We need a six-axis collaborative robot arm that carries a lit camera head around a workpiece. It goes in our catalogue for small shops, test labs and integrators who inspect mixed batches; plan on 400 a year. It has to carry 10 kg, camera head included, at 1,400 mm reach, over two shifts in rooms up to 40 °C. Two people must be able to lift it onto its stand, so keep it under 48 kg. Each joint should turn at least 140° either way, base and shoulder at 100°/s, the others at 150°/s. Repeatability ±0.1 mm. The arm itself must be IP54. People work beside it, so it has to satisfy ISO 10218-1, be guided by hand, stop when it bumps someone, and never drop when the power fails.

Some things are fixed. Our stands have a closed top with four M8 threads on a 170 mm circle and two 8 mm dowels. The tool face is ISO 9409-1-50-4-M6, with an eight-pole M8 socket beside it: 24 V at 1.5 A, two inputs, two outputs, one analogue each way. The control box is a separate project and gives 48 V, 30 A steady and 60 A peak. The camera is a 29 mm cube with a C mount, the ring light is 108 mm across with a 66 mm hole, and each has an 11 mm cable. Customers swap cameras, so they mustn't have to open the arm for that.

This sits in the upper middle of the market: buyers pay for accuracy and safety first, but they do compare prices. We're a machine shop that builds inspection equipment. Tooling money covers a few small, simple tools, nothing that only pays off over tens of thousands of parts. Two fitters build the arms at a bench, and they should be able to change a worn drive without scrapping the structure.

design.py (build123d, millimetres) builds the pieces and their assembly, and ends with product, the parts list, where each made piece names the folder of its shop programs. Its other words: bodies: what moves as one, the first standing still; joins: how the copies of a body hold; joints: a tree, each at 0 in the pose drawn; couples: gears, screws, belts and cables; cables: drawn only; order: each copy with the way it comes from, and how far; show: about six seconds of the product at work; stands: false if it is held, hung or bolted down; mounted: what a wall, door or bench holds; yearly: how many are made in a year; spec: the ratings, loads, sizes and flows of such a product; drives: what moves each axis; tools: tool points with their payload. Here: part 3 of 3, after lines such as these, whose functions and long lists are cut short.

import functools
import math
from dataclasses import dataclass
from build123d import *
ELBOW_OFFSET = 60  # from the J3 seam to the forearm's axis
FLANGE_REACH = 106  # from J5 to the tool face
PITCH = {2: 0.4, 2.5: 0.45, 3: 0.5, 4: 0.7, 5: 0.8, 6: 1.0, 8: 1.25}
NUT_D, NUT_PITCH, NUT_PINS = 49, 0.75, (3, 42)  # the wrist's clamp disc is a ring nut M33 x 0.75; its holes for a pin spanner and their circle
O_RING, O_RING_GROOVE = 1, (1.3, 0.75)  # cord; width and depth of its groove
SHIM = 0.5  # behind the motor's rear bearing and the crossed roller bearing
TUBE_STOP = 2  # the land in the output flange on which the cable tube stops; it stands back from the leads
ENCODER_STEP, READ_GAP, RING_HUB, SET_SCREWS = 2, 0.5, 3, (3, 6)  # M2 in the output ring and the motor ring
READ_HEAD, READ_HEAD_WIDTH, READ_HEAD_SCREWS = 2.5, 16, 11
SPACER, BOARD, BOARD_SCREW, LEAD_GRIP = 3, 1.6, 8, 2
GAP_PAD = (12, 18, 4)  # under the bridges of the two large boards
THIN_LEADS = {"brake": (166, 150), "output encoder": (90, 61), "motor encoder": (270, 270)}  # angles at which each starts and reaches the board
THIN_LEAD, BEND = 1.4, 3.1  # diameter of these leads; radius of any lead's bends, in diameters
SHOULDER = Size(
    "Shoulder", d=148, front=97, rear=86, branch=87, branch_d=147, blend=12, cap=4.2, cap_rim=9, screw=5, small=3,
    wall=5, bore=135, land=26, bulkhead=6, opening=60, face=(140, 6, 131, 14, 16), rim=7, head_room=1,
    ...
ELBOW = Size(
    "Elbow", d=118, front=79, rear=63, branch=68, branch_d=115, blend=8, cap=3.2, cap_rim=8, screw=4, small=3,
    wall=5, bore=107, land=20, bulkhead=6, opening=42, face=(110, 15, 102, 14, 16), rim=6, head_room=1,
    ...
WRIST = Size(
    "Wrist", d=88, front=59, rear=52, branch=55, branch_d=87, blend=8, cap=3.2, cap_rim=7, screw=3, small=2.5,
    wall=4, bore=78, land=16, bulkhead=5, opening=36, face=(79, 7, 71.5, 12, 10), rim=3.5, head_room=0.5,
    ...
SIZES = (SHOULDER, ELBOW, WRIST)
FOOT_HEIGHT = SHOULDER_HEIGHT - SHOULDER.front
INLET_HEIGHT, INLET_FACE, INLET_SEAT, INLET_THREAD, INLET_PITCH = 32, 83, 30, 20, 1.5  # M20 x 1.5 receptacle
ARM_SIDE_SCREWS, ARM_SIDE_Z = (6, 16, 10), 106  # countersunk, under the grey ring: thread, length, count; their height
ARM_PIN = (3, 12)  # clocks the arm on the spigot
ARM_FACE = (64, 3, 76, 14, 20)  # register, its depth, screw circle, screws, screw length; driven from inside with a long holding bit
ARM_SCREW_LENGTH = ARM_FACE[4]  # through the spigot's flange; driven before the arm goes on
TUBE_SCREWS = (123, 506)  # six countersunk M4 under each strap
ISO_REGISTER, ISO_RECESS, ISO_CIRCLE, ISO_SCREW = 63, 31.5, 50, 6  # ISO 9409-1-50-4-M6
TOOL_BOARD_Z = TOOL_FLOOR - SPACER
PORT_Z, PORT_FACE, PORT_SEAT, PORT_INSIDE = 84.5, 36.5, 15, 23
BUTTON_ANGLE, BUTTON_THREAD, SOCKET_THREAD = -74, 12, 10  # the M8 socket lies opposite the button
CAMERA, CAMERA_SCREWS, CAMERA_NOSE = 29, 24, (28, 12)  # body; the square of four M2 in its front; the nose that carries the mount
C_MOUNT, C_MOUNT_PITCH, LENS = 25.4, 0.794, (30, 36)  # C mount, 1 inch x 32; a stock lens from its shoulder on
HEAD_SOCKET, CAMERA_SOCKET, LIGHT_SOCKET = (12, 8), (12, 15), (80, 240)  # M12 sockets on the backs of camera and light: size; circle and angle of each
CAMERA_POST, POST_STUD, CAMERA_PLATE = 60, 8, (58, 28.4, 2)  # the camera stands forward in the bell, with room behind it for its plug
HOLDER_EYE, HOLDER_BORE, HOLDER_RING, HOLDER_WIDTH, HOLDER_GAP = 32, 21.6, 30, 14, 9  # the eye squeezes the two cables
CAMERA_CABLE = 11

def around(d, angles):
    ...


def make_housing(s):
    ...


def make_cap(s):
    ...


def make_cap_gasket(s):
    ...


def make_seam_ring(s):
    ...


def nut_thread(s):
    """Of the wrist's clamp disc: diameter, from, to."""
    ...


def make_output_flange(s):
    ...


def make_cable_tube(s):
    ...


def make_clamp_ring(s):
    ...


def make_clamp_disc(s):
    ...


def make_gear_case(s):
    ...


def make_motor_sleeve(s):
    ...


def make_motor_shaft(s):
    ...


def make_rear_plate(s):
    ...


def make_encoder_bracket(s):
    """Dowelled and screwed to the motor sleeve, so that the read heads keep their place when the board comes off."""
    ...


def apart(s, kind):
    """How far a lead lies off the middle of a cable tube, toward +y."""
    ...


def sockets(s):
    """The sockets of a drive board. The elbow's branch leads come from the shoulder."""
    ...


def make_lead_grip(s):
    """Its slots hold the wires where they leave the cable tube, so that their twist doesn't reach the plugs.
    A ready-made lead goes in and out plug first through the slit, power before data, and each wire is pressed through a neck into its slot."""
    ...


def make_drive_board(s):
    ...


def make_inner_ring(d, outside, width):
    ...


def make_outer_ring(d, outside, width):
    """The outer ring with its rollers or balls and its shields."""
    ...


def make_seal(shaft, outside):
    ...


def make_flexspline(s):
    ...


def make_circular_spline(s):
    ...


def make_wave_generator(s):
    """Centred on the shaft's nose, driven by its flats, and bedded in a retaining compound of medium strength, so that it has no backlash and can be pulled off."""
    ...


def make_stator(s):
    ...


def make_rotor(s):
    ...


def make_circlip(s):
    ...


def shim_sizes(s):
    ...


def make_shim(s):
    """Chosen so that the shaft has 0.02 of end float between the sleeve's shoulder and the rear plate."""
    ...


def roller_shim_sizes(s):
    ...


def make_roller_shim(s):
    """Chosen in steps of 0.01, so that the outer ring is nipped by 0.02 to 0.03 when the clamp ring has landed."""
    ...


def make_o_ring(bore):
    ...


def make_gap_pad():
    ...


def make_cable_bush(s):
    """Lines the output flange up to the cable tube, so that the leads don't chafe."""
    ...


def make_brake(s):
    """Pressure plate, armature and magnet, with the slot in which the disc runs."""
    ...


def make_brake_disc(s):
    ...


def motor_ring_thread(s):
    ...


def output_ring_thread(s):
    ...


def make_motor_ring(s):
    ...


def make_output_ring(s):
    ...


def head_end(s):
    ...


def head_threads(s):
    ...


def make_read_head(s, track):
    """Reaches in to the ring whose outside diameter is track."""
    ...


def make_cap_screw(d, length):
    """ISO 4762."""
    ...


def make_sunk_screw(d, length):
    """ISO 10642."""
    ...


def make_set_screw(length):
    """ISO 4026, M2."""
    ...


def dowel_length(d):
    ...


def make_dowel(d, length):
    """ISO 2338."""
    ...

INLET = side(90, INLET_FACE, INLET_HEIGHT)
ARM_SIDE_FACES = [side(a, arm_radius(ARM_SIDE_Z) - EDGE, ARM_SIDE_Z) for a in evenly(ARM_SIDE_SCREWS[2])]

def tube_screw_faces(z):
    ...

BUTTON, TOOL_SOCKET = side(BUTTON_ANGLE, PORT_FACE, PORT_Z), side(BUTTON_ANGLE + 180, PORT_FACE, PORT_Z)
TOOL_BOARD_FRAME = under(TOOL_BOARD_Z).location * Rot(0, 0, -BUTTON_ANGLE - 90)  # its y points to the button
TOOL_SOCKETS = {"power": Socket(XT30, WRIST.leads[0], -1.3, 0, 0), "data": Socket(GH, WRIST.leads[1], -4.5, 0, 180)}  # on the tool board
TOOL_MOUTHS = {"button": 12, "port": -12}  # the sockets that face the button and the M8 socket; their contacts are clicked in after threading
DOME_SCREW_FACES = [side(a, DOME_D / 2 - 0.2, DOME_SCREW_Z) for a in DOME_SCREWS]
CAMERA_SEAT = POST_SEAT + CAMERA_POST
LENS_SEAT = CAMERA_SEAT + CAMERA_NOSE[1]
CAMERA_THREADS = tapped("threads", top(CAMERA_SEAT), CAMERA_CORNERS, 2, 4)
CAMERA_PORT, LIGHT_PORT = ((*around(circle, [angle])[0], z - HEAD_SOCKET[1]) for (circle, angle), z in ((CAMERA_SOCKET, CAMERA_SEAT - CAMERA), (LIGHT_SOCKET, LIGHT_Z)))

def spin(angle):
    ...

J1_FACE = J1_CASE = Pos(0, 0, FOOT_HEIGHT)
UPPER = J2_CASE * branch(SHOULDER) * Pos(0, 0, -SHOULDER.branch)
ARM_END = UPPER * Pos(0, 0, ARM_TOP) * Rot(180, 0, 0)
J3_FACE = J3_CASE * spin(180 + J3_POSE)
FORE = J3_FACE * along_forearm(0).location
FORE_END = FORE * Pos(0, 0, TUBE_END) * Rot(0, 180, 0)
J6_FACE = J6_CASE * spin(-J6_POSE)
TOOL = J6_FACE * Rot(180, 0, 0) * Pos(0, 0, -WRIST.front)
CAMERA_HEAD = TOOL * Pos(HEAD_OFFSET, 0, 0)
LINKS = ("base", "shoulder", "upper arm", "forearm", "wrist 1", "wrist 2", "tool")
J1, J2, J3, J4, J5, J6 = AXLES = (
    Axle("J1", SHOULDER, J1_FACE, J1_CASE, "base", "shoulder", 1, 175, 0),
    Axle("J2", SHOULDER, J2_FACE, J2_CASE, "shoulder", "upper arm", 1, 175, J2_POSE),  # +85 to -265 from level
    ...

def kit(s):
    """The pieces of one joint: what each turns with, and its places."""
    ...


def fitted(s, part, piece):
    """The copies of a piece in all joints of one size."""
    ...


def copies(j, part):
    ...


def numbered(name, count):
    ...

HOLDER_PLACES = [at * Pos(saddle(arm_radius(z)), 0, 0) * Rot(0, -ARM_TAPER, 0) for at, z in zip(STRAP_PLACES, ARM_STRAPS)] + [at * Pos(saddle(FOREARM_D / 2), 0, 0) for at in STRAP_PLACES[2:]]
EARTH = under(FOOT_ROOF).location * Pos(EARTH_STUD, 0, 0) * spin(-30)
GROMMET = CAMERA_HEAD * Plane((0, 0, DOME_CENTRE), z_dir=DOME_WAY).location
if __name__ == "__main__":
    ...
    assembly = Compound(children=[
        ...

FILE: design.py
        *fitted(SHOULDER, "flange screw", make_cap_screw(SHOULDER.screw, SHOULDER.face[4])),  # Shoulder flange screw
        *fitted(SHOULDER, "clamp ring", make_clamp_ring(SHOULDER)),  # Shoulder clamp ring
        *fitted(SHOULDER, "lip seal", make_seal(*SHOULDER.lip_seal)),  # Shoulder lip seal
        *fitted(SHOULDER, "roller inner ring", make_inner_ring(*SHOULDER.cross_roller)),  # Shoulder roller inner ring
        *fitted(SHOULDER, "roller outer ring", make_outer_ring(*SHOULDER.cross_roller)),  # Shoulder roller outer ring
        *fitted(SHOULDER, "clamp disc", make_clamp_disc(SHOULDER)),  # Shoulder clamp disc
        *fitted(SHOULDER, "clamp screw", make_cap_screw(*SHOULDER.disc_screws[:2])),  # Shoulder clamp screw
        *fitted(SHOULDER, "roller shim", make_roller_shim(SHOULDER)),  # Shoulder roller shim
        *fitted(SHOULDER, "front O-ring", make_o_ring(SHOULDER.cross_roller[1])),  # Shoulder front O-ring
        *fitted(SHOULDER, "rear O-ring", make_o_ring(SHOULDER.spline[0])),  # Shoulder rear O-ring
        *fitted(SHOULDER, "gear case", make_gear_case(SHOULDER)),  # Shoulder gear case
        *fitted(SHOULDER, "case dowel", make_dowel(SHOULDER.screw, dowel_length(SHOULDER.screw))),  # Shoulder case dowel
        *fitted(SHOULDER, "flexspline", make_flexspline(SHOULDER)),  # Shoulder flexspline
        *fitted(SHOULDER, "flexspline screw", make_cap_screw(*SHOULDER.boss_screws[:2])),  # Shoulder flexspline screw
        *fitted(SHOULDER, "circular spline", make_circular_spline(SHOULDER)),  # Shoulder circular spline
        *fitted(SHOULDER, "spline screw", make_cap_screw(SHOULDER.screw, SHOULDER.spline[4])),  # Shoulder spline screw
        *fitted(SHOULDER, "wave generator", make_wave_generator(SHOULDER)),  # Shoulder wave generator
        *fitted(SHOULDER, "motor sleeve", make_motor_sleeve(SHOULDER)),  # Shoulder motor sleeve
        *fitted(SHOULDER, "sleeve dowel", make_dowel(SHOULDER.screw, SHOULDER.sleeve_dowel)),  # Shoulder sleeve dowel
        *fitted(SHOULDER, "stator", make_stator(SHOULDER)),  # Shoulder stator
        *fitted(SHOULDER, "rotor", make_rotor(SHOULDER)),  # Shoulder rotor
        *fitted(SHOULDER, "motor shaft", make_motor_shaft(SHOULDER)),  # Shoulder motor shaft
        *fitted(SHOULDER, "shaft seal", make_seal(SHOULDER.shaft_d, SHOULDER.shaft_seal)),  # Shoulder shaft seal
        *fitted(SHOULDER, "bearing inner ring", make_inner_ring(*SHOULDER.bearing[1:])),  # Shoulder bearing inner ring
        *fitted(SHOULDER, "bearing outer ring", make_outer_ring(*SHOULDER.bearing[1:])),  # Shoulder bearing outer ring
        *fitted(SHOULDER, "shim", make_shim(SHOULDER)),  # Shoulder shim
        *fitted(SHOULDER, "circlip", make_circlip(SHOULDER)),  # Shoulder circlip
        *fitted(SHOULDER, "tube seal", make_seal(SHOULDER.tube[0], SHOULDER.tube_seal)),  # Shoulder tube seal
        *fitted(SHOULDER, "tube bearing inner ring", make_inner_ring(*SHOULDER.tube_bearing[1:])),  # Shoulder tube bearing inner ring
        *fitted(SHOULDER, "tube bearing outer ring", make_outer_ring(*SHOULDER.tube_bearing[1:])),  # Shoulder tube bearing outer ring
        *fitted(SHOULDER, "rear plate", make_rear_plate(SHOULDER)),  # Shoulder rear plate
        *fitted(SHOULDER, "plate screw", make_cap_screw(SHOULDER.small, SHOULDER.rear_screws[0])),  # Shoulder plate screw
        *fitted(SHOULDER, "brake", make_brake(SHOULDER)),  # Shoulder brake
        *fitted(SHOULDER, "brake disc", make_brake_disc(SHOULDER)),  # Shoulder brake disc
        *fitted(SHOULDER, "brake screw", make_cap_screw(SHOULDER.small, SHOULDER.brake[2])),  # Shoulder brake screw
        *fitted(SHOULDER, "motor encoder ring", make_motor_ring(SHOULDER)),  # Shoulder motor encoder ring
        *fitted(SHOULDER, "motor ring screw", make_set_screw(SET_SCREWS[1])),  # Shoulder motor ring screw
        *fitted(SHOULDER, "output encoder ring", make_output_ring(SHOULDER)),  # Shoulder output encoder ring
        *fitted(SHOULDER, "output ring screw", make_set_screw(SET_SCREWS[0])),  # Shoulder output ring screw
        *fitted(SHOULDER, "encoder bracket", make_encoder_bracket(SHOULDER)),  # Shoulder encoder bracket
        *fitted(SHOULDER, "bracket dowel", make_dowel(*SHOULDER.bracket_dowel)),  # Shoulder bracket dowel
        *fitted(SHOULDER, "bracket screw", make_cap_screw(SHOULDER.small, SHOULDER.rear_screws[1])),  # Shoulder bracket screw
        *fitted(SHOULDER, "lead grip", make_lead_grip(SHOULDER)),  # Shoulder lead grip
        *fitted(SHOULDER, "output read head", make_read_head(SHOULDER, SHOULDER.rings[0])),  # Shoulder output read head
        *fitted(SHOULDER, "motor read head", make_read_head(SHOULDER, SHOULDER.rings[1])),  # Shoulder motor read head
        *fitted(SHOULDER, "read head screw", make_cap_screw(2, 4)),  # Shoulder read head screw
        *fitted(SHOULDER, "closing screw", make_cap_screw(SHOULDER.screw, SHOULDER.tie_lengths[1])),  # Shoulder closing screw
        *fitted(SHOULDER, "tie screw", make_cap_screw(SHOULDER.screw, SHOULDER.tie_lengths[0])),  # Shoulder tie screw
        *fitted(SHOULDER, "gap pad", make_gap_pad()),  # Shoulder gap pad
        *fitted(SHOULDER, "drive board", make_drive_board(SHOULDER)),  # Shoulder drive board
        *fitted(SHOULDER, "board screw", make_cap_screw(SHOULDER.small, BOARD_SCREW)),  # Shoulder board screw
        *fitted(ELBOW, "housing", make_housing(ELBOW)),  # Elbow housing
        *fitted(ELBOW, "cap", make_cap(ELBOW)),  # Elbow cap
        *fitted(ELBOW, "cap gasket", make_cap_gasket(ELBOW)),  # Elbow cap gasket
        *fitted(ELBOW, "cap screw", make_sunk_screw(ELBOW.small, 10)),  # Elbow cap screw
        *fitted(ELBOW, "seam ring", make_seam_ring(ELBOW)),  # Elbow seam ring
        *fitted(ELBOW, "output flange", make_output_flange(ELBOW)),  # Elbow output flange
        *fitted(ELBOW, "cable tube", make_cable_tube(ELBOW)),  # Elbow cable tube
        *fitted(ELBOW, "cable bush", make_cable_bush(ELBOW)),  # Elbow cable bush
        *fitted(ELBOW, "dowel", make_dowel(ELBOW.screw, dowel_length(ELBOW.screw))),  # Elbow dowel
        *fitted(ELBOW, "flange screw", make_cap_screw(ELBOW.screw, ELBOW.face[4])),  # Elbow flange screw

        *fitted(ELBOW, "clamp ring", make_clamp_ring(ELBOW)),  # Elbow clamp ring
        *fitted(ELBOW, "lip seal", make_seal(*ELBOW.lip_seal)),  # Elbow lip seal
        *fitted(ELBOW, "roller inner ring", make_inner_ring(*ELBOW.cross_roller)),  # Elbow roller inner ring
        *fitted(ELBOW, "roller outer ring", make_outer_ring(*ELBOW.cross_roller)),  # Elbow roller outer ring
        *fitted(ELBOW, "clamp disc", make_clamp_disc(ELBOW)),  # Elbow clamp disc
        *fitted(ELBOW, "clamp screw", make_cap_screw(*ELBOW.disc_screws[:2])),  # Elbow clamp screw
        *fitted(ELBOW, "roller shim", make_roller_shim(ELBOW)),  # Elbow roller shim
        *fitted(ELBOW, "front O-ring", make_o_ring(ELBOW.cross_roller[1])),  # Elbow front O-ring
        *fitted(ELBOW, "rear O-ring", make_o_ring(ELBOW.spline[0])),  # Elbow rear O-ring
        *fitted(ELBOW, "gear case", make_gear_case(ELBOW)),  # Elbow gear case
        *fitted(ELBOW, "case dowel", make_dowel(ELBOW.screw, dowel_length(ELBOW.screw))),  # Elbow case dowel
        *fitted(ELBOW, "flexspline", make_flexspline(ELBOW)),  # Elbow flexspline
        *fitted(ELBOW, "flexspline screw", make_cap_screw(*ELBOW.boss_screws[:2])),  # Elbow flexspline screw
        *fitted(ELBOW, "circular spline", make_circular_spline(ELBOW)),  # Elbow circular spline
        *fitted(ELBOW, "spline screw", make_cap_screw(ELBOW.screw, ELBOW.spline[4])),  # Elbow spline screw
        *fitted(ELBOW, "wave generator", make_wave_generator(ELBOW)),  # Elbow wave generator
        *fitted(ELBOW, "motor sleeve", make_motor_sleeve(ELBOW)),  # Elbow motor sleeve
        *fitted(ELBOW, "sleeve dowel", make_dowel(ELBOW.screw, ELBOW.sleeve_dowel)),  # Elbow sleeve dowel
        *fitted(ELBOW, "stator", make_stator(ELBOW)),  # Elbow stator
        *fitted(ELBOW, "rotor", make_rotor(ELBOW)),  # Elbow rotor
        *fitted(ELBOW, "motor shaft", make_motor_shaft(ELBOW)),  # Elbow motor shaft
        *fitted(ELBOW, "shaft seal", make_seal(ELBOW.shaft_d, ELBOW.shaft_seal)),  # Elbow shaft seal
        *fitted(ELBOW, "bearing inner ring", make_inner_ring(*ELBOW.bearing[1:])),  # Elbow bearing inner ring
        *fitted(ELBOW, "bearing outer ring", make_outer_ring(*ELBOW.bearing[1:])),  # Elbow bearing outer ring
        *fitted(ELBOW, "shim", make_shim(ELBOW)),  # Elbow shim
        *fitted(ELBOW, "circlip", make_circlip(ELBOW)),  # Elbow circlip
        *fitted(ELBOW, "tube seal", make_seal(ELBOW.tube[0], ELBOW.tube_seal)),  # Elbow tube seal
        *fitted(ELBOW, "tube bearing inner ring", make_inner_ring(*ELBOW.tube_bearing[1:])),  # Elbow tube bearing inner ring
        *fitted(ELBOW, "tube bearing outer ring", make_outer_ring(*ELBOW.tube_bearing[1:])),  # Elbow tube bearing outer ring
        *fitted(ELBOW, "rear plate", make_rear_plate(ELBOW)),  # Elbow rear plate
        *fitted(ELBOW, "plate screw", make_cap_screw(ELBOW.small, ELBOW.rear_screws[0])),  # Elbow plate screw
        *fitted(ELBOW, "brake", make_brake(ELBOW)),  # Elbow brake
        *fitted(ELBOW, "brake disc", make_brake_disc(ELBOW)),  # Elbow brake disc
        *fitted(ELBOW, "brake screw", make_cap_screw(ELBOW.small, ELBOW.brake[2])),  # Elbow brake screw
        *fitted(ELBOW, "motor encoder ring", make_motor_ring(ELBOW)),  # Elbow motor encoder ring
        *fitted(ELBOW, "motor ring screw", make_set_screw(SET_SCREWS[1])),  # Elbow motor ring screw
        *fitted(ELBOW, "output encoder ring", make_output_ring(ELBOW)),  # Elbow output encoder ring
        *fitted(ELBOW, "output ring screw", make_set_screw(SET_SCREWS[0])),  # Elbow output ring screw
        *fitted(ELBOW, "encoder bracket", make_encoder_bracket(ELBOW)),  # Elbow encoder bracket
        *fitted(ELBOW, "bracket dowel", make_dowel(*ELBOW.bracket_dowel)),  # Elbow bracket dowel
        *fitted(ELBOW, "bracket screw", make_cap_screw(ELBOW.small, ELBOW.rear_screws[1])),  # Elbow bracket screw
        *fitted(ELBOW, "lead grip", make_lead_grip(ELBOW)),  # Elbow lead grip
        *fitted(ELBOW, "output read head", make_read_head(ELBOW, ELBOW.rings[0])),  # Elbow output read head
        *fitted(ELBOW, "motor read head", make_read_head(ELBOW, ELBOW.rings[1])),  # Elbow motor read head
        *fitted(ELBOW, "read head screw", make_cap_screw(2, 4)),  # Elbow read head screw
        *fitted(ELBOW, "closing screw", make_cap_screw(ELBOW.screw, ELBOW.tie_lengths[1])),  # Elbow closing screw
        *fitted(ELBOW, "tie screw", make_cap_screw(ELBOW.screw, ELBOW.tie_lengths[0])),  # Elbow tie screw
        *fitted(ELBOW, "gap pad", make_gap_pad()),  # Elbow gap pad
        *fitted(ELBOW, "drive board", make_drive_board(ELBOW)),  # Elbow drive board
        *fitted(ELBOW, "board screw", make_cap_screw(ELBOW.small, BOARD_SCREW)),  # Elbow board screw
        *fitted(WRIST, "housing", make_housing(WRIST)),  # Wrist housing
        *fitted(WRIST, "cap", make_cap(WRIST)),  # Wrist cap
        *fitted(WRIST, "cap gasket", make_cap_gasket(WRIST)),  # Wrist cap gasket
        *fitted(WRIST, "cap screw", make_sunk_screw(WRIST.small, 10)),  # Wrist cap screw
        *fitted(WRIST, "seam ring", make_seam_ring(WRIST)),  # Wrist seam ring
        *fitted(WRIST, "output flange", make_output_flange(WRIST)),  # Wrist output flange
        *fitted(WRIST, "cable tube", make_cable_tube(WRIST)),  # Wrist cable tube
        *fitted(WRIST, "cable bush", make_cable_bush(WRIST)),  # Wrist cable bush
        *fitted(WRIST, "dowel", make_dowel(WRIST.screw, dowel_length(WRIST.screw))),  # Wrist dowel
        *fitted(WRIST, "flange screw", make_cap_screw(WRIST.screw, WRIST.face[4])),  # Wrist flange screw
        *fitted(WRIST, "clamp ring", make_clamp_ring(WRIST)),  # Wrist clamp ring
        *fitted(WRIST, "lip seal", make_seal(*WRIST.lip_seal)),  # Wrist lip seal
        *fitted(WRIST, "roller inner ring", make_inner_ring(*WRIST.cross_roller)),  # Wrist roller inner ring
        *fitted(WRIST, "roller outer ring", make_outer_ring(*WRIST.cross_roller)),  # Wrist roller outer ring
        *fitted(WRIST, "clamp disc", make_clamp_disc(WRIST)),  # Wrist clamp disc
        *fitted(WRIST, "roller shim", make_roller_shim(WRIST)),  # Wrist roller shim
        *fitted(WRIST, "front O-ring", make_o_ring(WRIST.cross_roller[1])),  # Wrist front O-ring
        *fitted(WRIST, "rear O-ring", make_o_ring(WRIST.spline[0])),  # Wrist rear O-ring
        *fitted(WRIST, "gear case", make_gear_case(WRIST)),  # Wrist gear case
        *fitted(WRIST, "case dowel", make_dowel(WRIST.screw, dowel_length(WRIST.screw))),  # Wrist case dowel
        *fitted(WRIST, "flexspline", make_flexspline(WRIST)),  # Wrist flexspline
        *fitted(WRIST, "flexspline screw", make_cap_screw(*WRIST.boss_screws[:2])),  # Wrist flexspline screw
        *fitted(WRIST, "circular spline", make_circular_spline(WRIST)),  # Wrist circular spline
        *fitted(WRIST, "spline screw", make_cap_screw(WRIST.screw, WRIST.spline[4])),  # Wrist spline screw
        *fitted(WRIST, "wave generator", make_wave_generator(WRIST)),  # Wrist wave generator
        *fitted(WRIST, "motor sleeve", make_motor_sleeve(WRIST)),  # Wrist motor sleeve
        *fitted(WRIST, "sleeve dowel", make_dowel(WRIST.screw, WRIST.sleeve_dowel)),  # Wrist sleeve dowel
        *fitted(WRIST, "stator", make_stator(WRIST)),  # Wrist stator
        *fitted(WRIST, "rotor", make_rotor(WRIST)),  # Wrist rotor
        *fitted(WRIST, "motor shaft", make_motor_shaft(WRIST)),  # Wrist motor shaft
        *fitted(WRIST, "shaft seal", make_seal(WRIST.shaft_d, WRIST.shaft_seal)),  # Wrist shaft seal
        *fitted(WRIST, "bearing inner ring", make_inner_ring(*WRIST.bearing[1:])),  # Wrist bearing inner ring
        *fitted(WRIST, "bearing outer ring", make_outer_ring(*WRIST.bearing[1:])),  # Wrist bearing outer ring
        *fitted(WRIST, "shim", make_shim(WRIST)),  # Wrist shim
        *fitted(WRIST, "circlip", make_circlip(WRIST)),  # Wrist circlip
        *fitted(WRIST, "tube seal", make_seal(WRIST.tube[0], WRIST.tube_seal)),  # Wrist tube seal
        *fitted(WRIST, "tube bearing inner ring", make_inner_ring(*WRIST.tube_bearing[1:])),  # Wrist tube bearing inner ring
        *fitted(WRIST, "tube bearing outer ring", make_outer_ring(*WRIST.tube_bearing[1:])),  # Wrist tube bearing outer ring
        *fitted(WRIST, "rear plate", make_rear_plate(WRIST)),  # Wrist rear plate
        *fitted(WRIST, "plate screw", make_cap_screw(WRIST.small, WRIST.rear_screws[0])),  # Wrist plate screw
        *fitted(WRIST, "brake", make_brake(WRIST)),  # Wrist brake
        *fitted(WRIST, "brake disc", make_brake_disc(WRIST)),  # Wrist brake disc
        *fitted(WRIST, "brake screw", make_cap_screw(WRIST.small, WRIST.brake[2])),  # Wrist brake screw
        *fitted(WRIST, "motor encoder ring", make_motor_ring(WRIST)),  # Wrist motor encoder ring
        *fitted(WRIST, "motor ring screw", make_set_screw(SET_SCREWS[1])),  # Wrist motor ring screw
        *fitted(WRIST, "output encoder ring", make_output_ring(WRIST)),  # Wrist output encoder ring
        *fitted(WRIST, "output ring screw", make_set_screw(SET_SCREWS[0])),  # Wrist output ring screw
        *fitted(WRIST, "encoder bracket", make_encoder_bracket(WRIST)),  # Wrist encoder bracket
        *fitted(WRIST, "bracket dowel", make_dowel(*WRIST.bracket_dowel)),  # Wrist bracket dowel
        *fitted(WRIST, "bracket screw", make_cap_screw(WRIST.small, WRIST.rear_screws[1])),  # Wrist bracket screw
        *fitted(WRIST, "lead grip", make_lead_grip(WRIST)),  # Wrist lead grip
        *fitted(WRIST, "output read head", make_read_head(WRIST, WRIST.rings[0])),  # Wrist output read head
        *fitted(WRIST, "motor read head", make_read_head(WRIST, WRIST.rings[1])),  # Wrist motor read head
        *fitted(WRIST, "read head screw", make_cap_screw(2, 4)),  # Wrist read head screw
        *fitted(WRIST, "closing screw", make_cap_screw(WRIST.screw, WRIST.tie_lengths[1])),  # Wrist closing screw
        *fitted(WRIST, "tie screw", make_cap_screw(WRIST.screw, WRIST.tie_lengths[0])),  # Wrist tie screw
        *fitted(WRIST, "drive board", make_drive_board(WRIST)),  # Wrist drive board
        *fitted(WRIST, "board screw", make_cap_screw(WRIST.small, BOARD_SCREW)),  # Wrist board screw
    ])


# ================================================================ the product
WHITE, BRIGHT, STEEL = "#f1f1f3 paint", "aluminium", "blackened steel"
CASTING, BAR = "aluminium A356", "aluminium 6061-T6"


def made(name, material, finish):
    return {"folder": name.lower().replace(" ", "_"), "material": material, "finish": finish}


def unit(name, grams, finish="steel", material="steel", **more):
    return {"bought": name, "grams": round(grams, 1), "finish": finish, "material": material, **more}


def cap_screw(d, length):
    """Class 12.9, unless stainless. Every screw in metal goes in with medium thread locker."""
    return {"bought": f"ISO4762 M{d:g}x{length:g}"}


def point(frame, *at):
    return [round(v, 3) for v in (frame * Pos(*at)).position]


def way(frame, *along):
    return [round(v, 6) for v in ((frame * Pos(*along)).position - frame.position).normalized()]


def thread(d, start, end, male=False, pitch=0):
    return {"male": male, "d": d, "pitch": pitch or PITCH[d], "from": list(start), "to": list(end)}


def threads(h):
    return [thread(h.d, point(at, 0, 0, 0), point(at, 0, 0, -h.depth)) for at in h.places]


def ball_bearing(part, name, d, outside, width):
    bought, grams = f"ball bearing {name}-2Z, {d} x {outside} x {width}", (outside**2 - d**2) * width / 250
    return {f"{part} inner ring": unit(bought, 0.35 * grams), f"{part} outer ring": unit(bought, 0.65 * grams)}


def dowel(d, length):
    return {"bought": f"ISO2338 {d}x{length}"}


def o_ring(bore):
    return {"bought": f"ORING {bore}x{O_RING}", "material": "rubber NBR"}


def joint_pieces(s):
    torque, watts, holding = s.ratings[:3]
    gear, stator, rotor, brake, roller = s.grams
    reducer = f"strain wave reducer set {s.gear}-{s.ratio}, cup type with large boss"
    motor = f"frameless motor {s.stator[0]} x {s.stator[2]}, 48 V {watts} W {torque} N m"
    cross = "crossed roller bearing {}, {} x {} x {}".format(s.roller_type, *s.cross_roller)
    disc_brake = f"spring-applied disc brake {s.brake[0]} x {s.brake[1]}, 48 V {holding} N m"
    strong = ("steel C45", STEEL) if s is SHOULDER else ("aluminium 7075-T6", "#8d8f8a anodised aluminium")  # steel where the weight isn't lifted
    shop = {
        "housing": (CASTING, WHITE), "cap": (BAR, WHITE), "cap gasket": ("silicone", "#e4e4e6 rubber"), "seam ring": ("rubber NBR", "#c4c4c8 rubber"),
        "output flange": strong, "cable tube": ("stainless steel 420", "stainless steel"), "clamp ring": strong, "lead grip": ("silicone", "black rubber"),
        "clamp disc": ("alloy steel 42CrMo4", STEEL), "gear case": (BAR, BRIGHT), "motor sleeve": (BAR, BRIGHT), "motor shaft": ("alloy steel 42CrMo4", "steel"),
        "rear plate": (BAR, BRIGHT), "encoder bracket": (BAR, BRIGHT), "drive board": ("FR4", "green"),
    }
    sleeve = s.z_roller - TUBE_STOP + s.sink
    bought = {
        "flexspline": unit(reducer, 0.2 * gear), "circular spline": unit(reducer, 0.5 * gear), "wave generator": unit(reducer, 0.3 * gear),
        "stator": unit(motor, stator, "copper"), "rotor": unit(motor, rotor, STEEL),
        "roller inner ring": unit(cross, 0.4 * roller), "roller outer ring": unit(cross, 0.6 * roller),
        **ball_bearing("bearing", *s.bearing), **ball_bearing("tube bearing", *s.tube_bearing),
        "brake": unit(disc_brake, 0.92 * brake, STEEL), "brake disc": unit(disc_brake, 0.08 * brake),
        "lip seal": unit("thin lip seal {} x {} x 4".format(*s.lip_seal), s.lip_seal[0] / 12, "black rubber", "rubber NBR"),
        "shaft seal": unit(f"shaft seal G {s.shaft_d} x {s.shaft_seal} x 4", s.shaft_d / 12, "black rubber", "rubber NBR"),
        "tube seal": unit(f"shaft seal G {s.tube[0]} x {s.tube_seal} x 4", s.tube[0] / 12, "black rubber", "rubber NBR"),
        "shim": unit("bearing shim {} x {} x {}".format(*shim_sizes(s), SHIM), s.bearing[2] / 50),
        "roller shim": unit("bearing shim {} x {} x {}".format(*roller_shim_sizes(s), SHIM), s.cross_roller[1] / 20),
        "front O-ring": o_ring(s.cross_roller[1]), "rear O-ring": o_ring(s.spline[0]),
        "circlip": unit(f"circlip DIN 471 {s.shaft_d - 1} x {s.circlip[1]}", s.circlip[0] * s.circlip[1] / 12, STEEL, "spring steel", flexible=True),
        "cable bush": unit(f"nylon sleeve {s.tube[1]} x {s.tube[0]}, cut to {sleeve:g}", s.tube[0] * sleeve / 270, "white plastic", "PA6"),
        "output encoder ring": unit(f"magnetic encoder ring {s.rings[0]} mm with hub, absolute", s.rings[0] / 2, "#55565a steel", threads=threads(output_ring_thread(s))),
        "motor encoder ring": unit(f"magnetic encoder ring {s.rings[1]} mm with hub", s.rings[1], "#55565a steel", threads=threads(motor_ring_thread(s))),
        "output ring screw": {"bought": f"ISO4026 M2x{SET_SCREWS[0]}"}, "motor ring screw": {"bought": f"ISO4026 M2x{SET_SCREWS[1]}"},
        "output read head": unit(f"encoder read head for a {s.rings[0]} mm ring, 20 bit BiSS-C, 3.3 V", 3, "green plastic", "FR4", threads=threads(head_threads(s))),
        "motor read head": unit(f"encoder read head for a {s.rings[1]} mm ring, 17 bit BiSS-C, 3.3 V", 3, "green plastic", "FR4", threads=threads(head_threads(s))),
        "gap pad": unit("self-adhesive thermal gap pad {} x {} x {}, 6 W/m K".format(*GAP_PAD), 2.8, "grey rubber", "silicone"),
        "case dowel": dowel(s.screw, dowel_length(s.screw)), "sleeve dowel": dowel(s.screw, s.sleeve_dowel), "bracket dowel": dowel(*s.bracket_dowel),
        "dowel": dowel(s.screw, dowel_length(s.screw)), "cap screw": {"bought": f"ISO10642 M{s.small:g}x10", "finish": "stainless steel"},
        "flange screw": cap_screw(s.screw, s.face[4]), "flexspline screw": cap_screw(*s.boss_screws[:2]), "spline screw": cap_screw(s.screw, s.spline[4]),
        "closing screw": cap_screw(s.screw, s.tie_lengths[1]), "tie screw": cap_screw(s.screw, s.tie_lengths[0]), "brake screw": cap_screw(s.small, s.brake[2]),
        "read head screw": cap_screw(2, 4), "board screw": cap_screw(s.small, BOARD_SCREW), "plate screw": cap_screw(s.small, s.rear_screws[0]), "bracket screw": cap_screw(s.small, s.rear_screws[1]),
    }
    pieces = {part: made(f"{s.name} {part}", *how) for part, how in shop.items()} | {part: what for part, what in bought.items() if kit(s)[part][1]}
    if s.disc_screws:
        pieces["clamp screw"] = cap_screw(*s.disc_screws[:2])
    else:
        d, z0, z1 = nut_thread(s)
        pieces["clamp disc"]["threads"] = [thread(d, (0, 0, z1), (0, 0, z0), pitch=NUT_PITCH)]
        pieces["output flange"]["threads"] = [thread(d, (0, 0, s.z_boss), (0, 0, z0), True, NUT_PITCH)]
    return {f"{s.name} {part}": what for part, what in pieces.items()}


def port_thread(d):
    return [thread(d, (0, 0, 0), (0, 0, PORT_INSIDE - PORT_FACE), True, 1)]


PIECES = {
    **{name: made(name, *how) for name, how in {
        "Foot": (CASTING, WHITE), "Foot cover": ("aluminium 5052-H32", BRIGHT), "Upper arm": (CASTING, WHITE), "Tapered elbow": (CASTING, WHITE), "Forearm tube": (BAR, WHITE), "Wrist spigot": (BAR, BRIGHT),
        "Grey ring": ("silicone", "#a3a7ba rubber"), "Tool flange": (BAR, BRIGHT), "Tool board": ("FR4", "green"), "Camera adapter": (BAR, "#2e2d35 anodised aluminium"),
        "Camera bracket": (BAR, BRIGHT), "Dome": ("ABS", "#f3f0ee plastic"), "Bell": ("ABS", "#f3f0ee plastic"), "Diffuser": ("acrylic", "white plastic"), "Cable holder": ("PA6", "black plastic"),
        "Camera plate": ("aluminium 5052-H32", BRIGHT), "Foot gasket": ("foam", "black foam"), "Arm spigot": (BAR, BRIGHT),
    }.items()},
    "Inlet": unit("sealed hybrid receptacle M23, 48 V 30 A (60 A peak) with earth and four signal poles", 70, "nickel", "brass", threads=[thread(INLET_THREAD, (0, 0, 0), (0, 0, -16), True, INLET_PITCH)]),
    "Earth lug": unit("ring terminal M4", 0.5, "tin", "copper"), "Earth screw": cap_screw(4, 6), "Foot cover screw": cap_screw(3, 10),
    "Arm foot screw": cap_screw(SHOULDER.screw, ARM_SCREW_LENGTH), "Arm top screw": cap_screw(SHOULDER.screw, ARM_FACE[4]), "Arm dowel": {"bought": "ISO2338 5x12"},
    "Arm side screw": {"bought": "ISO10642 M{}x{}".format(*ARM_SIDE_SCREWS)}, "Arm pin": dowel(*ARM_PIN),
    "Tube screw": {"bought": "ISO10642 M4x10", "finish": WHITE}, "Spigot dowel": {"bought": "ISO2338 3x8"}, "Spigot screw": cap_screw(WRIST.screw, WRIST.face[4]),
    "Tool board spacer": unit(f"round spacer M2.5 x {SPACER}", 0.3, "brass", "brass"), "Tool board screw": cap_screw(2.5, 8),
    "Hand guide button": unit("sealed push button M12, 24 V 0.1 A", 8, "#26262b anodised aluminium", "aluminium", threads=port_thread(BUTTON_THREAD)),
    "Tool socket": unit("panel socket M8, 8 poles, 30 V 1.5 A", 8, "nickel", "brass", threads=port_thread(SOCKET_THREAD)),
    "Adapter dowel": {"bought": "ISO2338 6x12"}, "Adapter screw": cap_screw(ISO_SCREW, 12), "Bracket screw": cap_screw(4, 12) | {"finish": "stainless steel"},
    "Camera": unit("industrial camera 29 x 29 x 29, C mount, power over Ethernet, 48 V 3 W", 60, "black paint", "aluminium", threads=threads(CAMERA_THREADS) + [thread(C_MOUNT, (0, 0, LENS_SEAT), (0, 0, LENS_SEAT - 6), pitch=C_MOUNT_PITCH)]),
    "Lens": unit("C mount lens 12 mm", 75, "black paint", "aluminium", threads=[thread(C_MOUNT, (0, 0, LENS_SEAT), (0, 0, LENS_SEAT - 4), True, C_MOUNT_PITCH)]),
    "Ring light": unit("LED ring light 108 x 66, 24 V 6 W", 140, "black paint", "aluminium"),
    "Camera post": unit(f"hexagon stand-off M3 x {CAMERA_POST}, male and female", 4, BRIGHT, "aluminium", threads=[thread(3, (0, 0, 0), (0, 0, -POST_STUD), True), thread(3, (0, 0, CAMERA_POST), (0, 0, CAMERA_POST - POST_STUD))]),
    "Camera screw": cap_screw(2, 5), "Post screw": cap_screw(3, 8), "Dome screw": {"bought": "ISO10642 M2.5x8"}, "Bell screw": cap_screw(3, 8), "Light screw": {"bought": "TAPPING 2.9x22"},
    "Grommet": unit("split grommet for two 11 mm cables in a 25 mm hole", 3, "black rubber", "rubber EPDM"), "Eye tie": unit("cable tie 2.5 x 140", 0.4, "black plastic", "PA6", flexible=True),
    **{name: unit(f"cable tie 4.8 x {length}", 2.5, "black plastic", "PA6", flexible=True) for name, length in (("Lower arm strap", 450), ("Upper arm strap", 430), ("Forearm strap", 370))},
    **{name: piece for s in SIZES for name, piece in joint_pieces(s).items()},
}

BODIES = {
    "base": ["Foot-1", "Inlet-1", "Earth lug-1", "Earth screw-1", "Foot gasket-1", "Foot cover-1", *numbered("Foot cover screw", 6)], "shoulder": [],
    "upper arm": [
        "Upper arm-1", "Arm spigot-1", "Arm pin-1", "Grey ring-1", *numbered("Arm foot screw", 14), *numbered("Arm side screw", len(ARM_SIDE_FACES)), *numbered("Arm top screw", 14),
        *numbered("Arm dowel", 2), *numbered("Cable holder", 2), *numbered("Eye tie", 2), "Lower arm strap-1", "Upper arm strap-1",
    ],
    "forearm": ["Tapered elbow-1", "Forearm tube-1", *numbered("Tube screw", 12), "Wrist spigot-1", "Spigot dowel-1", *numbered("Spigot screw", 12), *numbered("Cable holder", 4)[2:], *numbered("Eye tie", 4)[2:], *numbered("Forearm strap", 2)],
    "wrist 1": [], "wrist 2": [],
    "tool": [
        *(f"{name}-1" for name in ("Tool flange", "Tool board", "Hand guide button", "Tool socket", "Adapter dowel", "Camera adapter", "Camera bracket", "Camera", "Lens", "Dome", "Grommet", "Bell", "Camera plate", "Ring light", "Diffuser")),
        *(copy for name, count in (("Tool board spacer", 2), ("Tool board screw", 2), ("Adapter screw", 4), ("Bracket screw", 2), ("Camera screw", 4), ("Dome screw", 3), ("Bell screw", 3), ("Camera post", 3), ("Post screw", 3), ("Light screw", 3)) for copy in numbered(name, count)),
    ],
}
for axle in AXLES:
    for kit_part, (kit_role, _) in kit(axle.size).items():
        BODIES.setdefault(getattr(axle, kit_role), []).extend(copies(axle, kit_part))


def one(j, part):
    return copies(j, part)[0]


HOSTS = {"J1": "Foot-1", "J2": one(J1, "housing"), "J3": "Tapered elbow-1", "J4": one(J5, "housing"), "J5": one(J6, "housing"), "J6": "Tool flange-1"}


def joint_joins(j):
    pairs = (
        ("cable tube", "output flange", "press"), ("lip seal", "clamp ring", "press"), ("shaft seal", "motor sleeve", "press"), ("tube seal", "motor shaft", "press"),
        ("stator", "motor sleeve", "glue"), ("rotor", "motor shaft", "glue"), ("bearing inner ring", "motor shaft", "press"), ("tube bearing outer ring", "motor shaft", "press"),
        ("circlip", "motor shaft", "snap"), ("case dowel", "gear case", "press"), ("sleeve dowel", "motor sleeve", "press"), ("bracket dowel", "motor sleeve", "press"),
        ("cable bush", "output flange", "glue"), ("lead grip", "encoder bracket", "glue"), ("gap pad", "encoder bracket", "glue"), ("seam ring", "housing", "glue"),
    )
    return [
        *([copy, one(j, b), how] for a, b, how in pairs for copy in copies(j, a)), [one(j, "bearing outer ring"), one(j, "motor sleeve"), "press"],
        [one(j, "dowel"), HOSTS[j.name], "press"],
    ]


STRAPS = ["Lower arm strap-1", "Upper arm strap-1", *numbered("Forearm strap", 2)]
STRAPPED = ["Upper arm-1"] * 2 + ["Forearm tube-1"] * 2
JOINS = [
    *(join for j in AXLES for join in joint_joins(j)),
    ["Arm dowel-1", one(J2, "housing"), "press"], ["Arm dowel-2", one(J3, "housing"), "press"], ["Spigot dowel-1", one(J4, "housing"), "press"], ["Adapter dowel-1", "Tool flange-1", "press"],
    ["Forearm tube-1", "Tapered elbow-1", "glue"], ["Upper arm-1", "Arm spigot-1", "glue"], ["Arm pin-1", "Arm spigot-1", "press"],
    ["Forearm tube-1", one(J4, "housing"), "glue"],  # the tube's end is bedded in neutral-cure silicone sealant, which keeps spray out of the spigot's flutes and is cut for service
    ["Grey ring-1", "Upper arm-1", "press"], ["Grey ring-1", "Arm spigot-1", "press"], ["Grommet-1", "Dome-1", "press"],
    *([tie, holder, "tie"] for tie, holder in zip(numbered("Eye tie", 4), numbered("Cable holder", 4))),
    *([strap, other, "tie"] for strap, link, holder in zip(STRAPS, STRAPPED, numbered("Cable holder", 4)) for other in (link, holder)),
]


def hinges(j):
    parent, child = sorted((j.driven, j.housed), key=LINKS.index)
    line = {"type": "hinge", "at": point(j.case, 0, 0, j.size.z_disc), "axis": way(j.case, 0, 0, j.sense)}
    return [
        {"name": j.name, "on": parent, "moves": child, **line, "range": [round(-j.limit - j.pose, 1), round(j.limit - j.pose, 1)]},
        {"name": j.rotor, "on": j.housed, "moves": j.rotor, **line, "at": point(j.case, 0, 0, j.size.z_collar)},
    ]


def gearing(j):
    """The cup turns against the motor; at J1 and J2 the cup stands still and the housing turns."""
    ratio = j.size.ratio if LINKS.index(j.housed) > LINKS.index(j.driven) else -j.size.ratio
    return {"follows": j.rotor, "drive": j.name, "ratio": ratio, "between": [one(j, "wave generator"), one(j, "flexspline")], "unit": True}


def drive(j):
    """Rated is the lesser of the gear's limit for average torque and the motor's through it at 75 %; peak is the gear's repeated peak."""
    rated, peak, speed = j.size.ratings[3:]
    return {"joint": j.name, "by": [one(j, "stator"), one(j, "rotor")], "rated": rated, "peak": peak, "speed": speed, "brake": True}


# ---------------------------------------------------------------- order of assembly
def put(names, frame=None, travel=40, along=(0, 0, 1)):
    step = {"put": [names] if isinstance(names, str) else list(names)}
    return step if frame is None else {**step, "from": way(frame, *along), "travel": travel}


def led(name, frame, *moves):
    return {"put": [name], "path": [[round(Vector(move).length * v, 2) for v in way(frame, *move)] for move in moves]}


def joint_steps(j):
    """A joint is stacked up on the face that it drives, its gear greased, and its housing is lowered over it."""
    reach = j.size.length + 20

    def rear(*parts):
        return put([c for part in parts for c in copies(j, part)], j.case, reach)

    def front(*parts):
        return put([c for part in parts for c in copies(j, part)], j.case, reach, (0, 0, -1))

    def group(name, first, *steps):
        return [{"group": f"{j.name} {name}", "steps": [put(one(j, first)), *steps]}, put(f"@{j.name} {name}", j.case, reach)]

    def sideways(part, frame):
        return put(one(j, part), frame, 20, (1, 0, 0))

    near, far = zip(copies(j, "bearing inner ring"), copies(j, "bearing outer ring"))
    shaft = group(
        "shaft", "motor shaft", rear("rotor"), put(near, j.case, reach, (0, 0, -1)), put(far, j.case, reach), rear("tube bearing inner ring", "tube bearing outer ring"), front("tube seal"),
    )
    motor = group(
        "motor", "motor sleeve", rear("sleeve dowel"), rear("bracket dowel"), rear("stator"), front("shaft seal"), *shaft, rear("shim"), rear("rear plate"), rear("plate screw"),
        front("wave generator"), front("circlip"), rear("brake", "brake disc"), rear("brake screw"), rear("motor encoder ring"), sideways("motor ring screw", j.case),
    )
    encoders = group("encoders", "encoder bracket", front("output read head", "motor read head"), rear("read head screw"), rear("lead grip"), *[rear("gap pad")] * bool(j.size.gap_pads))
    return [
        rear("dowel"), *group("output", "output flange", rear("cable tube"), front("cable bush")), rear("flange screw"), *group("front", "clamp ring", rear("lip seal")),
        rear("roller inner ring", "roller outer ring"), rear("clamp disc"), *[rear("clamp screw")] * bool(j.size.disc_screws), rear("front O-ring"), rear("roller shim"),
        *group("case", "gear case", front("case dowel")), rear("flexspline"), rear("flexspline screw"), rear("circular spline"), rear("spline screw"), rear("rear O-ring"),
        *motor, rear("closing screw"), rear("output encoder ring"), sideways("output ring screw", j.face), *encoders, rear("bracket screw"),
        *group("housing", "housing", front("seam ring")), rear("tie screw"), rear("drive board"), rear("board screw"), rear("cap gasket"), rear("cap"), rear("cap screw"),
    ]


def tube_screw_steps(row):
    names = numbered("Tube screw", 12)[6 * row : 6 * row + 6]
    return [put(name, FORE * face.location, 25) for name, face in zip(names, tube_screw_faces(TUBE_SCREWS[row]))]


BACK = (0, 0, -1)
ARM_STEPS = [
    put("Tool flange-1"), put(numbered("Tool board spacer", 2), J6_FACE, 50), put("Tool board-1", J6_FACE, 50), put(numbered("Tool board screw", 2), J6_FACE, 50),
    put("Hand guide button-1", TOOL * BUTTON.location), put("Tool socket-1", TOOL * TOOL_SOCKET.location),
    *joint_steps(J6), *joint_steps(J5), *joint_steps(J4),
    put("Spigot dowel-1", FORE_END), put("Wrist spigot-1", FORE_END), put(numbered("Spigot screw", 12), FORE_END, 70),
    put("Forearm tube-1", FORE_END, 60), *tube_screw_steps(1), put("Tapered elbow-1", FORE_END, 60), *tube_screw_steps(0), *joint_steps(J3),
    put("Arm dowel-2", ARM_END), put("Upper arm-1", ARM_END), put(numbered("Arm top screw", 14), ARM_END, 600),
]
HEAD_STEPS = [
    put("Camera bracket-1"), put("Bell-1", TOOL, 60), put(numbered("Bell screw", 3), TOOL, 150), put(numbered("Camera post", 3), TOOL, 150),
    {"group": "camera", "steps": [put("Camera plate-1"), put("Camera-1", TOOL, 40, BACK), put(numbered("Camera screw", 4), TOOL)]}, put("@camera", TOOL, 110),
    put(numbered("Post screw", 3), TOOL, 80), put("Lens-1", TOOL, 80), put("Ring light-1", TOOL), put("Diffuser-1", TOOL), put(numbered("Light screw", 3), TOOL),
]
DOME_STEPS = [
    {"group": "dome", "steps": [put("Dome-1"), put("Grommet-1", GROMMET, 20)]}, led("@dome", TOOL, (0, 0, -38), (100, 0, 0)),
    *(put(name, CAMERA_HEAD * face.location, 20) for name, face in zip(numbered("Dome screw", 3), DOME_SCREW_FACES)),
]
ORDER = [
    put("Foot-1"), put("Inlet-1", INLET.location), put("Earth lug-1", EARTH, 80), put("Earth screw-1", EARTH, 80),
    put("Foot gasket-1", EARTH), put("Foot cover-1", EARTH), put(numbered("Foot cover screw", 6), EARTH), *joint_steps(J1), *joint_steps(J2),
    put("Arm dowel-1", UPPER), {"group": "arm spigot", "steps": [put("Arm spigot-1"), put("Arm pin-1", UPPER, 60)]}, put("@arm spigot", UPPER), put(numbered("Arm foot screw", 14), UPPER, 70),
    {"group": "arm", "steps": ARM_STEPS}, put("@arm", UPPER, 60),
    *(put(name, UPPER * face.location, 30) for name, face in zip(numbered("Arm side screw", len(ARM_SIDE_FACES)), ARM_SIDE_FACES)),
    {"put": ["Grey ring-1"], "in_place": "opened"},  # a closed ring: it waits higher on the arm and is now drawn down
    put("Adapter dowel-1", TOOL), put("Camera adapter-1", TOOL), put(numbered("Adapter screw", 4), TOOL),
    {"group": "camera head", "steps": HEAD_STEPS}, put("@camera head", TOOL, 60, (1, 0, 0)),
    *(led(name, TOOL, (12.5, 0, 0), (0, 40 * y, 0)) for name, y in zip(numbered("Bracket screw", 2), (1, -1))), *DOME_STEPS,
    *(step for name, at, strap in zip(numbered("Cable holder", 4), HOLDER_PLACES, STRAPS) for step in (put(name, at, 40, (1, 0, 0)), {"put": [strap], "in_place": "tied"})),
    *({"put": [tie], "in_place": "tied"} for tie in numbered("Eye tie", 4)),
]


# ---------------------------------------------------------------- cables
def spot(body, frame, *at):
    return body, (frame * Pos(*at)).position


def lead(d, colour, corners, radius=0):
    """A cable along straight runs between corners, bent to BEND diameters or to radius."""
    radius, spots = radius or BEND * d, [p for _, p in corners]
    ways = [(b - a).normalized() for a, b in zip(spots, spots[1:])]
    marks = [(*corners[0], ways[0])]
    for (body, p), u, v in zip(corners[1:], ways, ways[1:]):
        reach = radius * math.tan(math.radians(u.get_angle(v)) / 2)
        marks += [(body, p - u * reach, u), (body, p + v * reach, v)] if reach > 0.5 else [(body, p, (u + v).normalized())]
    marks.append((*corners[-1], ways[-1]))
    kept = [m for m, n in zip(marks, marks[1:] + [None]) if n is None or (n[1] - m[1]).length > 0.6]
    return {"d": d, "finish": f"{colour} rubber", "through": [[body, [round(v, 2) for v in p], [round(v, 4) for v in u]] for body, p, u in kept]}


def into(socket, body, board, aside=0):
    """The last corner of a wire, over the board, and its end in the socket."""
    return [spot(body, board * socket.frame, x, aside, BOARD + socket.plug.height) for x in (0, socket.mouth + socket.plug.depth)]


def plugged(j, name, aside=0):
    return into(sockets(j.size)[name], j.housed, j.case * Pos(0, 0, j.size.z_board), aside)


def through_tube(j, kind, aside):
    """From a board's inner socket down the cable tube to the driven face."""
    s, y = j.size, apart(j.size, kind)
    return plugged(j, f"tube {kind}", aside)[::-1] + [spot(j.housed, j.case, -aside, y, s.z_brake - 10), spot(j.driven, j.face, -aside, y, s.z_disc)]


def through_branch(j, kind, aside, source):
    """From the branch's middle up beside the motor to a board's outer socket; source is the size whose cable tube sets how far the lead lies off the middle."""
    s = j.size
    return [spot(j.housed, j.case, s.way, -apart(source, kind), s.front - aside), *plugged(j, f"branch {kind}", aside)]


def bus(kind, colour, wire=0):
    """One wire of the seven runs from the inlet to the tool board."""
    (heavy, a), (light, b), (_, c) = ((k.d, k.plug.poles[wire]) for k in (sockets(s)[f"tube {kind}"] for s in SIZES))
    y1, y3, y4 = (apart(s, kind) for s in SIZES)
    inlet = [spot("base", J1_FACE, -a, y1, INLET_HEIGHT - FOOT_HEIGHT - y1), spot("base", INLET.location, -y1, -a, -16)]
    bend = [spot("forearm", J3_FACE, x, y3, -ELBOW_OFFSET - b) for x in (-b, 300)]
    tool = [spot("tool", J6_FACE, -c, y4, 0), *into(TOOL_SOCKETS[kind], "tool", TOOL * TOOL_BOARD_FRAME, b)]
    runs = (
        (heavy, through_tube(J1, kind, a) + inlet),
        (heavy, through_tube(J2, kind, a) + through_branch(J1, kind, a, SHOULDER)),
        (heavy, through_branch(J2, kind, a, SHOULDER)[::-1] + through_branch(J3, kind, a, SHOULDER)),
        (light, through_tube(J3, kind, b) + bend + through_branch(J4, kind, b, WRIST)),
        (light, through_tube(J4, kind, c) + through_branch(J5, kind, b, WRIST)),
        (light, through_tube(J5, kind, c) + through_branch(J6, kind, b, WRIST)),
        (light, through_tube(J6, kind, c) + tool),
    )
    return [lead(d, colour, corners) for d, corners in runs]


def joint_leads(j):
    s, motor = j.size, sockets(j.size)["motor"]
    for aside in motor.plug.offsets:
        start = [spot(j.housed, j.case * motor.frame, x, aside, s.z_stack_end + s.turns / 2) for x in (s.way - s.stator[0] / 2 + 3, 0)]
        yield lead(motor.d, "orange", start + plugged(j, "motor", aside))
    for name, (start, end) in THIN_LEADS.items():
        r0, z0 = (s.brake[0] / 2, s.z_brake + s.brake[1] - 3) if name == "brake" else (head_end(s), s.z_bracket - READ_HEAD / 2)
        rise = s.board[0] / 2 + 2
        way = [(start, r0), (start, rise)] + [(end, rise)] * (name == "output encoder")
        yield lead(THIN_LEAD, "yellow" if name == "brake" else "grey", [spot(j.housed, j.case * spin(angle), r, 0, z0) for angle, r in way] + plugged(j, name))


def tool_leads():
    board = TOOL * TOOL_BOARD_FRAME
    for name, mouth in TOOL_MOUTHS.items():
        yield lead(THIN_LEAD + (name == "port"), "grey", [spot("tool", board, 0, y, TOOL_BOARD_Z - PORT_Z) for y in (math.copysign(PORT_INSIDE, mouth), mouth)])

def camera_cable(k):
    """One of the two outside cables, from the floor behind the base to the camera or to the ring light."""
    aside, world = k * CAMERA_CABLE / 2, Location()

    def run(body, frame, beside, *points):
        return [spot(body, frame, *(Vector(p) + Vector(beside).normalized() * aside)) for p in points]

    def held(n, body, beside):
        return run(body, HOLDER_PLACES[n], beside, *((HOLDER_EYE, 0, z) for z in (-HOLDER_WIDTH, HOLDER_WIDTH)))

    floor = run("base", world, (2, 1, 0), (-190, 320, CAMERA_CABLE / 2), (-85, 140, CAMERA_CABLE / 2)) + run("base", world, (0, 1, 0), (-50, 115, 160))
    shoulder = run("shoulder", world, (0, 1, 0), (225, 110, 165)) + run("upper arm", UPPER, (2, 1, 0), (66, 74, 90))
    upper = held(0, "upper arm", (1, 0, 0)) + held(1, "upper arm", (1, 0, 0)) + run("upper arm", UPPER, (1, 1, 0), (55, 70, 650))
    elbow = run("forearm", FORE, (0, 1, -1), (30, 5, -88)) + run("forearm", FORE, (0, 1, 0), (-48, 12, -58), (-60, 44, 40))
    fore = held(2, "forearm", (1, -0.6, 0)) + held(3, "forearm", (1, -0.6, 0)) + run("forearm", world, (1, -1, 0), (-28, -842, 535))
    loop = run("wrist 1", world, (1, -0.5, 0), (-20, -850, 420)) + run("wrist 2", world, (1, -0.5, 0), (2, -852, 268), (62, -926, 268))
    head = run("tool", world, (1, -1, 0), (60, -926, 328), (128, -950, 359)) + run("tool", GROMMET, (0, 1, 0), (0, 0, 68), (0, 0, 0))
    (x, y, _), beside = LIGHT_PORT, around(CAMERA + 17, LIGHT_SOCKET[1:])[0]
    plug = [spot("tool", CAMERA_HEAD, *at) for at in ([CAMERA_PORT] if k < 0 else [(*beside, CAMERA_SEAT - CAMERA - 6), (x, y, CAMERA_SEAT + 6), LIGHT_PORT])]
    return lead(CAMERA_CABLE, "black", floor + shoulder + upper + elbow + fore + loop + head + plug, 34)


# Supply rails, both from the control box through the inlet
#   Motor rail: 48 V, 30 A steady and 60 A peak; the controller keeps the six drives together within that. It feeds the bridges and the tool board.
#     Its red and black wires run inlet - J1 - J2 - J3 as 4 mm2 with XT60 plugs, behind the box's fuse, and J3 - J4 - J5 - J6 - tool board
#     as 1.5 mm2 with XT30 plugs (13 A steady, 21 A peak), behind a 15 A fuse on the elbow's board. The ends that pass a wrist's cable tube carry
#     9 A at most, in Micro-Fit plugs. Every board has a surge diode on the rail, and hybrid polymer capacitors for its bridge's ripple.
#     Red is plus: pin 2 of the XT60 and XT30 sockets, as they are marked, and pin 1 of the Micro-Fit sockets.
#   Control rail: 48 V, 1.1 A, fused at 2 A in the box, on two poles of the blue lead, beside the RS-485 pair and its screen, which ends in 100 ohms.
#     It alone feeds the brake coils. Each drive board makes 12 V, 1 A for its gate drivers from whichever rail is up, and from that 3.3 V for each channel.
#   The stop button works on two channels, as a category 1 stop: the drives brake the arm and hold it; after 0.3 s the box's safety relay opens the
#     control rail, and the brakes close whatever the firmware does; 0.1 s later it opens the motor rail, and the gates are switched off.
#     Each coil discharges against a 60 V clamp, so that its brake closes in about 30 ms. If the mains fail, the boards live on the motor rail's
#     capacitors, see the control rail fall, and short their motors until the brakes have closed. The braking resistor stays on the arm's side.
#   Two channels watch each joint. The first controller works the bridge and clocks the motor encoder. The second, with a 3.3 V converter and a
#     transceiver of its own, feeds and clocks the output encoder; through resistors each listens to the other's encoder, and the second to the currents.
#     Either takes the torque off and drops the brake: the first by its outputs, the second by the gate supply. Both send their own numbered and
#     checksummed telegrams to the box's two safety processors, which stop the arm if they differ or one is missing.
#   The box's hold-to-run button feeds the control rail alone, so that one brake at a time is released without drive power.
#   24 V, 1.5 A, made on the tool board: the M8 tool socket, behind a resettable fuse.
#   Both leads twist in the cable tubes, up to the lead grips. The green lead earths the foot.
# Loads, each on the drive board under its own cap
#   Motor: six-transistor bridge, three orange wires; steady and peak 21 and 30 A at J1 and J2 (MR60), 13 and 20 A at J3 (MR30), 4 and 6.8 A at the wrist (Micro-Fit).
#     That is 0.17 N m an ampere at the shoulder and 0.14 at the others, and 43 V of back voltage at top speed.
#   Brake: 48 V coil of 0.2, 0.15 or 0.1 A, low-side switch with a gate driver and a read-back, yellow lead. Motor and output encoder: BiSS-C inputs, grey leads.
#   Hand guide button and tool socket: tool board, grey leads.
#   Camera: one black outside cable, Ethernet with its power (48 V, 3 W) from the vision computer.
#   Ring light: the other black outside cable, 24 V and 0.25 A from a 1 A channel of the light controller beside that computer.
#   The outside cables have slack for the inspection's moves; they are taken off for the joints' whole ranges.
CABLES = [
    *bus("power", "red"), *bus("power", "black", 1), *bus("data", "blue"), *(cable for j in AXLES for cable in joint_leads(j)), *tool_leads(),
    lead(2.6, "green", [spot("base", INLET.location, 2, 6.5, -16), spot("base", INLET.location, 2, 6.5, -45), spot("base", EARTH, 32, 0, 2), spot("base", EARTH, 12, 0, 2)]),
    camera_cable(-1), camera_cable(1),
]

product = {
    "name": "Six-axis collaborative robot arm with inspection camera head",
    "yearly": 400,
    "pieces": PIECES,
    "bodies": BODIES,
    "joins": JOINS,
    "joints": [hinges(j)[0] for j in AXLES] + [hinges(j)[1] for j in AXLES],
    "couples": [gearing(j) for j in AXLES],
    "drives": [drive(j) for j in AXLES],  # level and fully stretched with its payload, J2 works at its rating and speeds up on its peak
    "tools": [{"on": "Tool flange-1", "at": point(TOOL, 0, 0, FLANGE_REACH), "payload_kg": 10}],
    "cables": CABLES,
    "order": ORDER,
    "stands": False,
    "mounted": ["Foot-1"],
    "show": [
        {"light": True, "seconds": 0.4},
        {"move": {"J1": 35, "J2": 12, "J3": -18, "J4": 10, "J5": -27, "J6": -60}, "seconds": 1.3},
        {"move": {"J1": -35, "J2": 6, "J3": -4, "J4": -25, "J5": 20, "J6": -130}, "seconds": 1.5},
        {"move": {"J1": -12, "J2": -14, "J3": 16, "J4": -35, "J5": -45, "J6": 55}, "seconds": 1.6},
        {"move": {"J1": 0, "J2": 0, "J3": 0, "J4": 0, "J5": 0, "J6": 0}, "seconds": 1.2},
    ],
    "spec": {
        "grams": 43000,
        "volts": 48,
        "ip": 54,  # of the arm; the camera head is open at its mouth
        "mates": [["Foot-1", "PCD 170"], ["Tool flange-1", "PCD 50"]],
    },
}
